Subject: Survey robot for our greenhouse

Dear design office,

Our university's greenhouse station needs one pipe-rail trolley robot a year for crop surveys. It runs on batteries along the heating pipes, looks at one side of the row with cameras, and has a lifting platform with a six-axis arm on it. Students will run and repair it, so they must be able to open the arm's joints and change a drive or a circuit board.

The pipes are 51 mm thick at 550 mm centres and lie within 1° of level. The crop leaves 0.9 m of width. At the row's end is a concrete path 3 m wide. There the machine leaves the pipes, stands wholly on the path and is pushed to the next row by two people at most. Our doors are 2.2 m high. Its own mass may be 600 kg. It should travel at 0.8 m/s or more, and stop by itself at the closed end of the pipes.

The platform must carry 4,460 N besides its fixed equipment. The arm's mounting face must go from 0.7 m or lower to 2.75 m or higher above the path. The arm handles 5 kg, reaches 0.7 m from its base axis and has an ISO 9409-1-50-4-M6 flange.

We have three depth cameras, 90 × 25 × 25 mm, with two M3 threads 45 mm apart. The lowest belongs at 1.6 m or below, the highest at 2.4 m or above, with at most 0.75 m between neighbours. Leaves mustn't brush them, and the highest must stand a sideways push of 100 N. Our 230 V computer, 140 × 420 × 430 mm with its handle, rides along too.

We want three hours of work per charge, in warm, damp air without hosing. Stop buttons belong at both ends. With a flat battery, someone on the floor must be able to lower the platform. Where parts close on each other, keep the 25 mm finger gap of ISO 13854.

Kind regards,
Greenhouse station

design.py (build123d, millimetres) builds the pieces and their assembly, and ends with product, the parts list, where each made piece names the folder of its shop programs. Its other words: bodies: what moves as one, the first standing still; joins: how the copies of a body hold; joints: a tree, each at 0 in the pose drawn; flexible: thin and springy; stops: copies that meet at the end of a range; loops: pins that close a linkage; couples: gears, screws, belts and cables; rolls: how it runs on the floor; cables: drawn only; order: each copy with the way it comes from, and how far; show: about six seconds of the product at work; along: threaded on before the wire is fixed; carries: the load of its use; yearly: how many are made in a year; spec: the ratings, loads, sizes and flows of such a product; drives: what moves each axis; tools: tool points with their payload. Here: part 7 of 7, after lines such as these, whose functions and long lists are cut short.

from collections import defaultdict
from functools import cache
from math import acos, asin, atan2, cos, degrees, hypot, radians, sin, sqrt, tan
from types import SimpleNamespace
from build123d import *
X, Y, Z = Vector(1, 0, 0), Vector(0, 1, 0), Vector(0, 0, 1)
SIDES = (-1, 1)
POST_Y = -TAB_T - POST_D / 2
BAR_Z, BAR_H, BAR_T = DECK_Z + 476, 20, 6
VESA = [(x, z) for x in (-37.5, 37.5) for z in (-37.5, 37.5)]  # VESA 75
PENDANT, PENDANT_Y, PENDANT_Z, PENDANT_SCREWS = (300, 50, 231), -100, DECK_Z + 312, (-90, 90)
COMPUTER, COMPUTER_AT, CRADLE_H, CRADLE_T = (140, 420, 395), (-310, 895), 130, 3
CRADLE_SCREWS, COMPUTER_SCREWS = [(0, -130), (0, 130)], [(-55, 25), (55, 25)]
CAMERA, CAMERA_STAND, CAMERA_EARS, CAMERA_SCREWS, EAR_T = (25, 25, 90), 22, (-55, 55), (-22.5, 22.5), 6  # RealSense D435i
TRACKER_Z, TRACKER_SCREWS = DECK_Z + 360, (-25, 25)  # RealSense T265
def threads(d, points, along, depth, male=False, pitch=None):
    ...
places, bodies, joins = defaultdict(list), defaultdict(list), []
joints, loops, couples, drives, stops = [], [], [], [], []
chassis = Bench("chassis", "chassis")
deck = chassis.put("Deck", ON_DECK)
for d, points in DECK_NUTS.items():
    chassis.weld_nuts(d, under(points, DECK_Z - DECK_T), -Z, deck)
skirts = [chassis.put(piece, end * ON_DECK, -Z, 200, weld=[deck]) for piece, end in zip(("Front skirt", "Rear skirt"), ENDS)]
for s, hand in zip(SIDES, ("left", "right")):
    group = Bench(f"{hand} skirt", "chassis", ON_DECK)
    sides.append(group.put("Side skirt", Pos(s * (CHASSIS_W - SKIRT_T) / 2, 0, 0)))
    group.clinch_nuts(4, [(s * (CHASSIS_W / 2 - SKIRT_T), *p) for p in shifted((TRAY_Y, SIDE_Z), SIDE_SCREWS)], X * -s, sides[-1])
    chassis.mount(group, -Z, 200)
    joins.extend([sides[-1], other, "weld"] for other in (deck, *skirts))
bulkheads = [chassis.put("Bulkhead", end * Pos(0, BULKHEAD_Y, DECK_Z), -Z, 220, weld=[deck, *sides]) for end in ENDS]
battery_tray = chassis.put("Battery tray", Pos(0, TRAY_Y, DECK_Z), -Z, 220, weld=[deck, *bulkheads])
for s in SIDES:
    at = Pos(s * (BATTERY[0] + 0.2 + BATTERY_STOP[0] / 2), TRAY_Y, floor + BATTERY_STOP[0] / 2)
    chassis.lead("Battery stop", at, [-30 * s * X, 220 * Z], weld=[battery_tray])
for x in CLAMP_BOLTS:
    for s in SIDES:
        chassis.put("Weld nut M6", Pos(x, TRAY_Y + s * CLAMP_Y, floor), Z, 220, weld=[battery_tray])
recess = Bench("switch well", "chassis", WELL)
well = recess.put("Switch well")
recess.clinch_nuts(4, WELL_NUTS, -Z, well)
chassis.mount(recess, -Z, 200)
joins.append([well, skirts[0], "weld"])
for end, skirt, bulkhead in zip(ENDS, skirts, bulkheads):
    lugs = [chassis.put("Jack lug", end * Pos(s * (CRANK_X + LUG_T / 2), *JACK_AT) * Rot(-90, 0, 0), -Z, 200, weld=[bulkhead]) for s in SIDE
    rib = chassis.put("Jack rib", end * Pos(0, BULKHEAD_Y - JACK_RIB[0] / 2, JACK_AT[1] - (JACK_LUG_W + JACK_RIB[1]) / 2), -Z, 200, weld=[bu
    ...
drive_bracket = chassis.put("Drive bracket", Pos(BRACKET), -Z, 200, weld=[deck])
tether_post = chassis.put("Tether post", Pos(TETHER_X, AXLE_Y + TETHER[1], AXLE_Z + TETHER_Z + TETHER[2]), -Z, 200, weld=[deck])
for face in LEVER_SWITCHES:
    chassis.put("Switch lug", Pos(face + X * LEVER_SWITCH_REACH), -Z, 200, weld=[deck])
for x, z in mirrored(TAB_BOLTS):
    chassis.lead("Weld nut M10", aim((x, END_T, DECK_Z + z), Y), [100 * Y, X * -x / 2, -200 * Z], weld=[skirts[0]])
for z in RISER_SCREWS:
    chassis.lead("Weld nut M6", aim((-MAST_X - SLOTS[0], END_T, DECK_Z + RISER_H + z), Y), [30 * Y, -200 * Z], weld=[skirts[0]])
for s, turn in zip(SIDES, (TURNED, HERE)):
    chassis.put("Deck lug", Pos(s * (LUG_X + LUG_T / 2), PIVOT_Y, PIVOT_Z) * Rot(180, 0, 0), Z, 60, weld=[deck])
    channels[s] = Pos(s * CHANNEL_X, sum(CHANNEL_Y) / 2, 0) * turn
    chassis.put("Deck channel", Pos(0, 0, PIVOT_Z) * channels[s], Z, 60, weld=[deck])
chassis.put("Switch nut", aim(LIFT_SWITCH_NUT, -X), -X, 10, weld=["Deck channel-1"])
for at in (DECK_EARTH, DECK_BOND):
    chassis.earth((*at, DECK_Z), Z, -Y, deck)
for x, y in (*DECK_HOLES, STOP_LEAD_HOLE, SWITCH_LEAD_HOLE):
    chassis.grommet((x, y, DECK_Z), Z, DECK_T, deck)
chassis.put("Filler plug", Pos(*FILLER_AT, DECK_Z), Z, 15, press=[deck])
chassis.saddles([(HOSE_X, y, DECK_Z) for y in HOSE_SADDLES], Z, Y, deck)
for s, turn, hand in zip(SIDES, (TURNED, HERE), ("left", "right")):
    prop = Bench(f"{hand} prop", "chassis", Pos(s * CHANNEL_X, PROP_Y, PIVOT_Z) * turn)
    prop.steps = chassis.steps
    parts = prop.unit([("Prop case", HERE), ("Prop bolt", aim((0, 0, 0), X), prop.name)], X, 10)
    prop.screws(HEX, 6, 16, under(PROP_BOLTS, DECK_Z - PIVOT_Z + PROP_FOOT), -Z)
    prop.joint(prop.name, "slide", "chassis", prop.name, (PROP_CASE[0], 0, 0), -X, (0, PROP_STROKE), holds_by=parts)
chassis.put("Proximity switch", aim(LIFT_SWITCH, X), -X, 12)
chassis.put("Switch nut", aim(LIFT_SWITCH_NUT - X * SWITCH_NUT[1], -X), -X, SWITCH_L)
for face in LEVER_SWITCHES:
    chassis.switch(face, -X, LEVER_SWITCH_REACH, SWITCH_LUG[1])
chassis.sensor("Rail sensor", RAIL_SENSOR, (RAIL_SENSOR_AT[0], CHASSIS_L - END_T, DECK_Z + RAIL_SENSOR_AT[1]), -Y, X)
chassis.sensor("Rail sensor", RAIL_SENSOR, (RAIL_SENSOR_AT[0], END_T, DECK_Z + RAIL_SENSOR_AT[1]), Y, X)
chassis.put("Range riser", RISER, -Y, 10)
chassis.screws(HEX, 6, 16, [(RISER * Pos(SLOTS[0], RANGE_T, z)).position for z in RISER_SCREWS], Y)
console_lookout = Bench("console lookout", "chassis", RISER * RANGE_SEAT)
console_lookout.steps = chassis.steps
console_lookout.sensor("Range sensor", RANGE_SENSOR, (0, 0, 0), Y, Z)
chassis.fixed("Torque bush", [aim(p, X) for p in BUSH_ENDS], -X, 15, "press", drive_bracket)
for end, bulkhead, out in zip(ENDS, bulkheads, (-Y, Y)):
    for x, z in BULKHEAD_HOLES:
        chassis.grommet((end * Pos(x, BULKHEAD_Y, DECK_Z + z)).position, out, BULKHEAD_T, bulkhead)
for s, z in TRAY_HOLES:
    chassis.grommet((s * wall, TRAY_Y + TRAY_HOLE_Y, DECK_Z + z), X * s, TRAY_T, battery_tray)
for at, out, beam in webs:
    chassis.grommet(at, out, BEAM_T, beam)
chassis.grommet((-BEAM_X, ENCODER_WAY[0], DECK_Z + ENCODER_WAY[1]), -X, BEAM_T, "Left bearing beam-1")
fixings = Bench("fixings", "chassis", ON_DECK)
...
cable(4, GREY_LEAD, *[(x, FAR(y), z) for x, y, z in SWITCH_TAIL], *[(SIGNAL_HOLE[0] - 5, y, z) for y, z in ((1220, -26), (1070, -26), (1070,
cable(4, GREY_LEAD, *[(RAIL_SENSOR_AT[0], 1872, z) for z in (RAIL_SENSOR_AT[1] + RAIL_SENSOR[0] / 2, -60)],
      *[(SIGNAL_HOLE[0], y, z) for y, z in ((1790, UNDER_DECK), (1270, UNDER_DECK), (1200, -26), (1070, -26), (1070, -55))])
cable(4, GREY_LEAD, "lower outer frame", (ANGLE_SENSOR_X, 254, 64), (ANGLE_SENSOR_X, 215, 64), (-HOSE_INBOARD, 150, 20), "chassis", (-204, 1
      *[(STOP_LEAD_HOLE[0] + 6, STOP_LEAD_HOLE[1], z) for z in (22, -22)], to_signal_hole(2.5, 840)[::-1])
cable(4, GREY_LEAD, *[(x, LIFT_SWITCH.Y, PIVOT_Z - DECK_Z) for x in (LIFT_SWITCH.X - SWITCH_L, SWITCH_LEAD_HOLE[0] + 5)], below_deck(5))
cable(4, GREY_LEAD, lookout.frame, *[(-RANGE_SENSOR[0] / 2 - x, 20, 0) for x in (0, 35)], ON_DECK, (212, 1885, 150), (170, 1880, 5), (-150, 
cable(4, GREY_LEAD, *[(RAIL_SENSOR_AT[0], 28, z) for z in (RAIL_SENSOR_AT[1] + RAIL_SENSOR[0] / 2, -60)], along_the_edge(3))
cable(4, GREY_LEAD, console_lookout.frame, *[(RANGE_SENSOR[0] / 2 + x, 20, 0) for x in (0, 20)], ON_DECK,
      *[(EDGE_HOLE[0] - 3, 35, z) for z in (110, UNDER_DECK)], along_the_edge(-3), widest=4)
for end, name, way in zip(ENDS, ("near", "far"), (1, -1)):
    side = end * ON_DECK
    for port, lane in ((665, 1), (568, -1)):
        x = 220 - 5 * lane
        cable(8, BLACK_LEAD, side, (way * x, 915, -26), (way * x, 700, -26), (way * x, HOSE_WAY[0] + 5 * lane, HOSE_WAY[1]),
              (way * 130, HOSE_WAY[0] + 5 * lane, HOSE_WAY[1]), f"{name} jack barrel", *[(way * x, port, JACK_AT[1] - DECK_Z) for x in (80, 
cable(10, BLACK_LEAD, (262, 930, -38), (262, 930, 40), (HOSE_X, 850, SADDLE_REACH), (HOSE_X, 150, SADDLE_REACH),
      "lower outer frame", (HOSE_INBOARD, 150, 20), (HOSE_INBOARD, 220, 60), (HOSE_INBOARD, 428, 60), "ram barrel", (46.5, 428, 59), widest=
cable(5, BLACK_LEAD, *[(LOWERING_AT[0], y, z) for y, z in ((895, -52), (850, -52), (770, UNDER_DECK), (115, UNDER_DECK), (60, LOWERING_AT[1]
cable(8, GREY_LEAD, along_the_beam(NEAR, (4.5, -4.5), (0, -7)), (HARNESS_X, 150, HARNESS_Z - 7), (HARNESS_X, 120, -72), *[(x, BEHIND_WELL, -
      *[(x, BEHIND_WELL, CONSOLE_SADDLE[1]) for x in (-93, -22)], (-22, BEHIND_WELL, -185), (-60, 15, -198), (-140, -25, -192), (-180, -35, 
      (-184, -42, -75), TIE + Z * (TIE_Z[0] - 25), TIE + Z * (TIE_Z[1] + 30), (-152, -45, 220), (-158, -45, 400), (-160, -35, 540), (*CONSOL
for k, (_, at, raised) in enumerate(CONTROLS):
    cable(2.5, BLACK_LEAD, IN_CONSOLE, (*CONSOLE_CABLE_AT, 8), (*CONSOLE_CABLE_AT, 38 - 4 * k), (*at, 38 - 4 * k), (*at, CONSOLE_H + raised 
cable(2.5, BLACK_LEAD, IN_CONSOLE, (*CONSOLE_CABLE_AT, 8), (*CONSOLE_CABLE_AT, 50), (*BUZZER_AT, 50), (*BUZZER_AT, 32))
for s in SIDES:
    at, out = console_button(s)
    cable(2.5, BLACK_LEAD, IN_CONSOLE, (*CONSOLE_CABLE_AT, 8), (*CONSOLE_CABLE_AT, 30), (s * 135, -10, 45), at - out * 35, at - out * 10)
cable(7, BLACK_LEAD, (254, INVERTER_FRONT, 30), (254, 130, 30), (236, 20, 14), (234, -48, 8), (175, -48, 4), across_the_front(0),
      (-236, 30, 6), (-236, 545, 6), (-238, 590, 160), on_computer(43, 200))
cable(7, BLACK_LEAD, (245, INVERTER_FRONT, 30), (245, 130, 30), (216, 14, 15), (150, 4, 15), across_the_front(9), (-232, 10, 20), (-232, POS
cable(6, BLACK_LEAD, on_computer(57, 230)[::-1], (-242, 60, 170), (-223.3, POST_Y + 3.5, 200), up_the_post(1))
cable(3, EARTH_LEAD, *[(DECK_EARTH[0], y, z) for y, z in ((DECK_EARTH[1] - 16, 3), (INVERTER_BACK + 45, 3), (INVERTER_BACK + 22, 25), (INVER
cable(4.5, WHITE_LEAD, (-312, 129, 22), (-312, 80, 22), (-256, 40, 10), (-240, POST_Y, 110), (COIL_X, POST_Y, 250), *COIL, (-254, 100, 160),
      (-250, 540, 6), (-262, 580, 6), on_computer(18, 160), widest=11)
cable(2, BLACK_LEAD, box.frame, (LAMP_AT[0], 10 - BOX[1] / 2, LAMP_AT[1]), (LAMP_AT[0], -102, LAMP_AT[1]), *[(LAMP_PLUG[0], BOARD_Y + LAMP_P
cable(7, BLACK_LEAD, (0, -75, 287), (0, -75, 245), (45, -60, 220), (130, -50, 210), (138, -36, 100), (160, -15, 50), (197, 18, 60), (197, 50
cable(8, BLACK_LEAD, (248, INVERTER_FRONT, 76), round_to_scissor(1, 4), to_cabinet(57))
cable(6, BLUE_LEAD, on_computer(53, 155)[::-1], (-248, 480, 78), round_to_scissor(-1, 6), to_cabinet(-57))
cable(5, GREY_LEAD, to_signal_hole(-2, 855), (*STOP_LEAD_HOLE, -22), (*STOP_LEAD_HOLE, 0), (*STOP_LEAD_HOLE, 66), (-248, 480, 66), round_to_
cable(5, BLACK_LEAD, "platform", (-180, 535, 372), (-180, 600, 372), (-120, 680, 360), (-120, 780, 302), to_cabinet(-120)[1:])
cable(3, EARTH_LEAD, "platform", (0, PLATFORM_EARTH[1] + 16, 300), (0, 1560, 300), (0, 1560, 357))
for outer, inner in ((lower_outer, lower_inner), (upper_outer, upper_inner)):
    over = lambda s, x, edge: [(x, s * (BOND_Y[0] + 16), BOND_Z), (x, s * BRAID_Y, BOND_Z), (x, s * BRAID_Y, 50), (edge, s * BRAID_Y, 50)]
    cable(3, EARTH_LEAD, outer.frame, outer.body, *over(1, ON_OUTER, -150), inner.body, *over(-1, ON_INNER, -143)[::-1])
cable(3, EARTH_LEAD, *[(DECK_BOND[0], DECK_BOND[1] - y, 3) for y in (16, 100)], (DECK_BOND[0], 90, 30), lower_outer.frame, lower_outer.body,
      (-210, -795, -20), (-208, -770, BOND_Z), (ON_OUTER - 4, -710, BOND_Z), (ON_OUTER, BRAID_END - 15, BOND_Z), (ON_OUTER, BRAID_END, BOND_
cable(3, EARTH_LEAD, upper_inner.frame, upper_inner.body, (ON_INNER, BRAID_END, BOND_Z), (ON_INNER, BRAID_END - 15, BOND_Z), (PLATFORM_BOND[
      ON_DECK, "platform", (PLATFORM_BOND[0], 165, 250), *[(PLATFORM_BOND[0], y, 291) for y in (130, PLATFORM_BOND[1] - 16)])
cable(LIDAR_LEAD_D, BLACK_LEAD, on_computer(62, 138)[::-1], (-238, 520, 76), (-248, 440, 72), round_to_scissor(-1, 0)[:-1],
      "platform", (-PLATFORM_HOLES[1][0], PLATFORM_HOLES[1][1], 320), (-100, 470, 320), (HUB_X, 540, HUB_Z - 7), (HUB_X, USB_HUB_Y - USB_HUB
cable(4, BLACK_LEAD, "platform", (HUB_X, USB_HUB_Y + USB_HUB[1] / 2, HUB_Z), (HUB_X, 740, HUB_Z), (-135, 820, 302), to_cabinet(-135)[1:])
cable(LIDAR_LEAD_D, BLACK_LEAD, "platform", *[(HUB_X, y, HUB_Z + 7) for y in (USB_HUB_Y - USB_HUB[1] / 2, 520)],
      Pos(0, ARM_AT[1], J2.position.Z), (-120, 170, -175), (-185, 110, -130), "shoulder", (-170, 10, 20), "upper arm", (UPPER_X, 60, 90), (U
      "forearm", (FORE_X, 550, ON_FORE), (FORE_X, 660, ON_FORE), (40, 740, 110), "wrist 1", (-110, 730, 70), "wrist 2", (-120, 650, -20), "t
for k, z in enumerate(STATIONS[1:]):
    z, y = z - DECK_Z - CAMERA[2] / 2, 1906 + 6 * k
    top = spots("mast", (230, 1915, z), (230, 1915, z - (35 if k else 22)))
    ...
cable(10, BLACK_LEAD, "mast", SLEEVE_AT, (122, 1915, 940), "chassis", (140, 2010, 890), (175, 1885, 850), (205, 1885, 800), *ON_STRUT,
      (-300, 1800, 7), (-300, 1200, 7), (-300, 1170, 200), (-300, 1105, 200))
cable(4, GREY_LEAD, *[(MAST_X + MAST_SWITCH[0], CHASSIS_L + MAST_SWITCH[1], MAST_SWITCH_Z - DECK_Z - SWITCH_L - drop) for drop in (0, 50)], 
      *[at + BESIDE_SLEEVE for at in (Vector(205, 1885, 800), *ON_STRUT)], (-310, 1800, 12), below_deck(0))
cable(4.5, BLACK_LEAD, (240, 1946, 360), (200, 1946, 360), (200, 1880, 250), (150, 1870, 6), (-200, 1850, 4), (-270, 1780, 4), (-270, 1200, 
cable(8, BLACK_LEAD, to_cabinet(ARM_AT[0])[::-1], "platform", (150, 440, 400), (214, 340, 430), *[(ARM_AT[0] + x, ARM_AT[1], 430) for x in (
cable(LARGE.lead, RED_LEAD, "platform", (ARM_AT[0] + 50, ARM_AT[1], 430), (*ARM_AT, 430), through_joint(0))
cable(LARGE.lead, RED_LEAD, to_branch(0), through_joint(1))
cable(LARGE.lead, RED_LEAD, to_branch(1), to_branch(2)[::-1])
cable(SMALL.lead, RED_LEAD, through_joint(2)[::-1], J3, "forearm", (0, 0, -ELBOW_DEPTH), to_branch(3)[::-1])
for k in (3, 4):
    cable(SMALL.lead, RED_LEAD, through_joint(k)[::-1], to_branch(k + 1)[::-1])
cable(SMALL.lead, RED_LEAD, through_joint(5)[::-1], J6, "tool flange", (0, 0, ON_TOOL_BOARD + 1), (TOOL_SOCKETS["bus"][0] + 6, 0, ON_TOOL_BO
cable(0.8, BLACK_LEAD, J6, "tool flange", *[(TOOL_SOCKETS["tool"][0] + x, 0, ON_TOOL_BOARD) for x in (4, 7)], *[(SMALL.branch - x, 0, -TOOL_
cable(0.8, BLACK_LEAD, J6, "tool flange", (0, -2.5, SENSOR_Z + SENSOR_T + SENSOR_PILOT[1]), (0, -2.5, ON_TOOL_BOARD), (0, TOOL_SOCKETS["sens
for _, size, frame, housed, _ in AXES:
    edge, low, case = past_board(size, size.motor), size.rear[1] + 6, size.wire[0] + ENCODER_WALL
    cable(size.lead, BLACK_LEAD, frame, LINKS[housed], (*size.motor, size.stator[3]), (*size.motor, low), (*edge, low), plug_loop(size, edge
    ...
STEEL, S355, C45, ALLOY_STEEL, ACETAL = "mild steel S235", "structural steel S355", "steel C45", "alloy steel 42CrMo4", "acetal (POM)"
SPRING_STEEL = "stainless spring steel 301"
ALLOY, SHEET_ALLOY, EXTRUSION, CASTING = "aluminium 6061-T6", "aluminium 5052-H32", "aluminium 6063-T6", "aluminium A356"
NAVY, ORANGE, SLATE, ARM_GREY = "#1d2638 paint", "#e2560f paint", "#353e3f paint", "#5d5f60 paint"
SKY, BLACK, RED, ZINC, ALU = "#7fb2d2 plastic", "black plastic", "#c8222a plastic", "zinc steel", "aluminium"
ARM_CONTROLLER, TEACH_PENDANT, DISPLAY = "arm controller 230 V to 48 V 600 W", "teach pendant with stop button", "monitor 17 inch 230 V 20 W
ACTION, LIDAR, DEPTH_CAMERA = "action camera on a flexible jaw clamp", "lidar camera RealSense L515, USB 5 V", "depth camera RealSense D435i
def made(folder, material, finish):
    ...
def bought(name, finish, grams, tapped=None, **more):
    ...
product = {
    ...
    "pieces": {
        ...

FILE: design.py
        "Lid grommet": bought("rubber grommet 16 x 1.5", "black rubber", 1, material="rubber"),
        "Inverter": bought("sine inverter 24 V to 230 V 1200 W with fuse, RCD and low-voltage cut-off", "#41454a paint", 3400),
        "Computer cradle": made("computer_cradle", SHEET_ALLOY, "#6f747a paint"),
        "Computer": bought("computer 230 V 350 W with USB expansion card", "black paint", 8500, [t for s in SIDES for t in threads(5, [(x, s * COMPUTER[1] / 2, z) for x, z in COMPUTER_SCREWS], Y * -s, 10)]),
        "Pendant bar": made("pendant_bar", STEEL, SLATE),
        "Console post": made("console_post", STEEL, SLATE),
        "Lower post tab": made("lower_post_tab", S355, SLATE),
        "Upper post tab": made("upper_post_tab", STEEL, SLATE),
        "Guard plate": made("guard_plate", SHEET_ALLOY, "#bfd0cc paint"),
        "Pendant": bought(TEACH_PENDANT, SKY, 1250, threads(5, [(x, POST_Y - BAR_T / 2 - PENDANT_Y, BAR_Z - PENDANT_Z) for x in PENDANT_SCREWS], -Y, 12)),
        "Pendant screen": bought(TEACH_PENDANT, "#3f4a4b plastic", 250),
        "Pendant bumper": bought(TEACH_PENDANT, "#b4aeaa plastic", 35),
        "Pendant stop collar": bought(TEACH_PENDANT, "#e89a10 plastic", 10),
        "Pendant stop button": bought(TEACH_PENDANT, RED, 15),
        "Pendant power button": bought(TEACH_PENDANT, "steel", 5),
        "Console shell": made("console_shell", STEEL, ORANGE),
        "Console floor": made("console_floor", STEEL, ORANGE),
        "Console top": made("console_top", STEEL, ORANGE),
        "Grab rail": made("grab_rail", STEEL, ORANGE),
        "Console spigot": made("console_spigot", STEEL, ORANGE),
        "Console back": made("console_back", SHEET_ALLOY, ORANGE),
        "Type plate": made("type_plate", SHEET_ALLOY, "black paint"),
        "Monitor": bought(DISPLAY, BLACK, 1500, threads(4, [(x, 0, z) for x, z in VESA], -Y, 9)),
        "Monitor screen": bought(DISPLAY, "#7d7668 plastic", 350),
        "Monitor chin": bought(DISPLAY, ALU, 50),
        "Notice sheet": bought("laminated notice sheet", "#cfc8e0 plastic", 20, material="card"),
        "Camera stalk": bought(ACTION, BLACK, 260),
        "Action camera": bought(ACTION, "#1a1a1a plastic", 130),
        "Phone holder": bought("handlebar phone holder with strap clamp", BLACK, 90),
        "Lower mast": made("lower_mast", EXTRUSION, ALU),
        "Upper mast": made("upper_mast", EXTRUSION, ALU),
        "Base beam": made("base_beam", EXTRUSION, ALU),
        "Cross strut": made("cross_strut", EXTRUSION, ALU),
        "Side strut": made("side_strut", EXTRUSION, ALU),
        "Cross gusset": made("cross_gusset", SHEET_ALLOY, ALU),
        "Side gusset": made("side_gusset", SHEET_ALLOY, ALU),
        "Foot gusset": made("foot_gusset", SHEET_ALLOY, ALU),
        "Strut shoe": made("strut_shoe", STEEL, ZINC),
        "Hinge leaf": made("hinge_leaf", ALLOY, ALU),
        "Hinge cheek": made("hinge_cheek", SHEET_ALLOY, ALU),
        "Hinge knob": bought("star knob 32 with stud M6x12", BLACK, 16, threads(6, [(0, 0, 0)], -Z, 12, True)),
        "Switch bracket": made("switch_bracket", SHEET_ALLOY, ALU),
        "Mast flag": made("mast_flag", STEEL, ZINC),
        "Range bracket": made("range_bracket", STEEL, ZINC),
        "Range riser": made("range_riser", STEEL, ZINC),
        "Mast cap": bought("profile end cap 30x60", BLACK, 6, material="PA6"),
        "Brace head": made("brace_head", SHEET_ALLOY, ALU),
        "Camera bracket": made("camera_bracket", "PA12", "#c8c8c8 plastic"),
        "Depth camera": bought(DEPTH_CAMERA, ALU, 66, threads(3, [(0, 0, z) for z in CAMERA_SCREWS], -X, 4)),
        "Depth camera glass": bought(DEPTH_CAMERA, BLACK, 6),
        "Tracker bracket": made("tracker_bracket", "PA12", "#c8c8c8 plastic"),
        "Tracking camera": bought("tracking camera RealSense T265, USB 5 V", "#3c3e42 paint", 55, threads(3, [(x, 0, 0) for x in TRACKER_SCREWS], Y, 4)),
        "Shield rib": made("shield_rib", SHEET_ALLOY, "#3b4148 paint"),
        "Top shield rib": made("top_shield_rib", SHEET_ALLOY, "#3b4148 paint"),
        "Leaf shield": made("leaf_shield", "ABS", "#343d4c plastic"),
        "Outer brace tube": made("outer_brace_tube", EXTRUSION, ALU),
        "Middle brace tube": made("middle_brace_tube", EXTRUSION, ALU),
        "Inner brace tube": made("inner_brace_tube", EXTRUSION, ALU),
        "Outer mouth sleeve": made("outer_mouth_sleeve", "PA12", BLACK),
        "Middle mouth sleeve": made("middle_mouth_sleeve", "PA12", BLACK),
        "Outer tail sleeve": made("outer_tail_sleeve", "PA12", BLACK),
        "Middle tail sleeve": made("middle_tail_sleeve", "PA12", BLACK),
        "Brace stop": made("brace_stop", "PA12", BLACK),
        "Brace buffer": bought("rubber buffer pad 32 x 32 x 10", "black rubber", 11, material="rubber"),
        "Push rivet": bought("push rivet 4 mm", BLACK, 0.2, material="PA6"),
        "Pressure plate": made("pressure_plate", SPRING_STEEL, "stainless steel"),
        "Brace plug": bought("tube plug 30 x 30", BLACK, 4, material="PA6"),
        "Post plug": bought("ribbed tube plug 33.7", BLACK, 4, material="PA6"),
        "Filler plug": bought("rubber blanking plug 50", "black rubber", 9, material="rubber"),
        "Cable saddle": bought("bond-on cable saddle 19 x 11", BLACK, 3, material="PA6"),
        "Cable clip 10": bought("stand-off cable clip 10 mm, rubber-lined, for an M5 screw", ZINC, 15),
        "Cable clip 12": bought("stand-off cable clip 12 mm, rubber-lined, for an M5 screw", ZINC, 15),
        "Cable clip 14": bought("stand-off cable clip 14 mm, rubber-lined, for an M5 screw", ZINC, 16),

        "Cable clip 22": bought("stand-off cable clip 22 mm, rubber-lined, for an M5 screw", ZINC, 19),
        "Cable tie": bought("cable tie 5 mm", BLACK, 1, material="PA6"),
        "Wide cable tie": bought("cable tie 8 mm", BLACK, 2, material="PA6"),
        "Post strap": bought("hook-and-loop strap 20 x 1000", "black fabric", 12, material="fabric"),
        "Upper arm strap": bought("hook-and-loop strap 20 x 330", "black fabric", 4, material="fabric"),
        "Forearm strap": bought("hook-and-loop strap 20 x 300", "black fabric", 4, material="fabric"),
        "Earth lug": bought("ring terminal M5, 2.5 mm2", "tin", 1),
        "Earth stud": bought("earthing weld stud M5x10 with a 10 mm flange", "copper", 2.1, threads(5, [(0, 0, 1)], Z, 10, True)),
        "Knob pad": made("knob_pad", ALLOY, ALU),
        "Brace knob": bought("star knob 45 with stud M8x14", BLACK, 32, threads(8, [(0, 0, 0)], -Z, 14, True)),
        "Brace shoe": made("brace_shoe", STEEL, ZINC),
        "Long brace spacer": made("long_brace_spacer", ACETAL, BLACK),
        "Short brace spacer": made("short_brace_spacer", ACETAL, BLACK),
        "Button screw M3x5": {"bought": "ISO7380 M3x5"},
        "Button screw M3x6": {"bought": "ISO7380 M3x6"},
        "Button screw M4x6": {"bought": "ISO7380 M4x6"},
        "Button screw M4x8": {"bought": "ISO7380 M4x8"},
        "Button screw M4x10": {"bought": "ISO7380 M4x10"},
        "Button screw M5x10": {"bought": "ISO7380 M5x10"},
        "Button screw M5x12": {"bought": "ISO7380 M5x12"},
        "Button screw M5x16": {"bought": "ISO7380 M5x16"},
        "Button screw M5x30": {"bought": "ISO7380 M5x30"},
        "Button screw M6x10": {"bought": "ISO7380 M6x10"},
        "Button screw M6x12": {"bought": "ISO7380 M6x12"},
        "Button screw M6x16": {"bought": "ISO7380 M6x16"},
        "Cap screw M2x5": {"bought": "ISO4762 M2x5"},
        "Cap screw M2x6": {"bought": "ISO4762 M2x6"},
        "Cap screw M3x8": {"bought": "ISO4762 M3x8"},
        "Cap screw M3x10": {"bought": "ISO4762 M3x10"},
        "Cap screw M3x14": {"bought": "ISO4762 M3x14"},
        "Cap screw M4x8": {"bought": "ISO4762 M4x8"},
        "Cap screw M4x10": {"bought": "ISO4762 M4x10"},
        "Cap screw M4x12": {"bought": "ISO4762 M4x12"},
        "Cap screw M4x20": {"bought": "ISO4762 M4x20"},
        "Cap screw M5x16": {"bought": "ISO4762 M5x16"},
        "Cap screw M6x10": {"bought": "ISO4762 M6x10"},
        "Cap screw M6x16": {"bought": "ISO4762 M6x16"},
        "Cap screw M8x25": {"bought": "ISO4762 M8x25"},
        "Cap screw M8x70": {"bought": "ISO4762 M8x70"},
        "Cap screw M8x80": {"bought": "ISO4762 M8x80"},
        "Cap screw M10x20": {"bought": "ISO4762 M10x20"},
        "Cap screw M10x75": {"bought": "ISO4762 M10x75"},
        "Countersunk screw M3x8": {"bought": "ISO10642 M3x8"},
        "Countersunk screw M4x8": {"bought": "ISO10642 M4x8"},
        "Countersunk screw M4x12": {"bought": "ISO10642 M4x12"},
        "Countersunk screw M6x16": {"bought": "ISO10642 M6x16"},
        "Hex bolt M6x12": {"bought": "ISO4017 M6x12"},
        "Hex bolt M6x16": {"bought": "ISO4017 M6x16"},
        "Hex bolt M8x25": {"bought": "ISO4017 M8x25"},
        "Hex bolt M10x16": {"bought": "ISO4017 M10x16"},
        "Hex bolt M10x20": {"bought": "ISO4017 M10x20"},
        "Hex bolt M12x40": {"bought": "ISO4017 M12x40"},
        "Lock nut M5": {"bought": "ISO7040 M5"},
        "Lock nut M6": {"bought": "ISO7040 M6"},
        "Lock nut M8": {"bought": "ISO7040 M8"},
        "Lock nut M10": {"bought": "ISO7040 M10"},
        "Washer M4": {"bought": "ISO7089 M4"},
        "Washer M6": {"bought": "ISO7089 M6"},
        "Washer M8": {"bought": "ISO7089 M8"},
        "Washer M10": {"bought": "ISO7089 M10"},
    },
    "bodies": dict(bodies),
    "joins": joins,
    "joints": joints,
    "loops": loops,
    "couples": couples,
    "stops": stops,
    "drives": drives,
    "rolls": {"along": [0, 1, 0], "wheels": wheels, "driven_by": "far axle"},
    "tools": [{"on": "Tool flange-1", "at": TOOL_POINT, "payload_kg": 5}],
    # The trolley's rating. Fully raised, the robot tips sideways at 14 degrees, but at 7.5 with all of this load on the platform
    "carries": [{"on": ["Platform-1"], "newtons": 4460}],
    "cables": cables,
    "order": main.steps,
    "show": [
        {"move": {"far axle": 360}, "seconds": 1.2},
        {"move": {"ram": 380}, "seconds": 1.5},
        {"move": {"shoulder": -60, "elbow": 50}, "seconds": 1},
        {"move": {"base": 90, "wrist 1": 20, "wrist 2": 120, "wrist 3": 180}, "seconds": 1.5},
        {"move": {"base": 0, "wrist 1": 0, "wrist 2": 0, "wrist 3": 0}, "seconds": 1},
        {"move": {"shoulder": 0, "elbow": 0, "ram": 0}, "seconds": 1.5}],
    "spec": {"grams": 500000, "volts": 24},
}
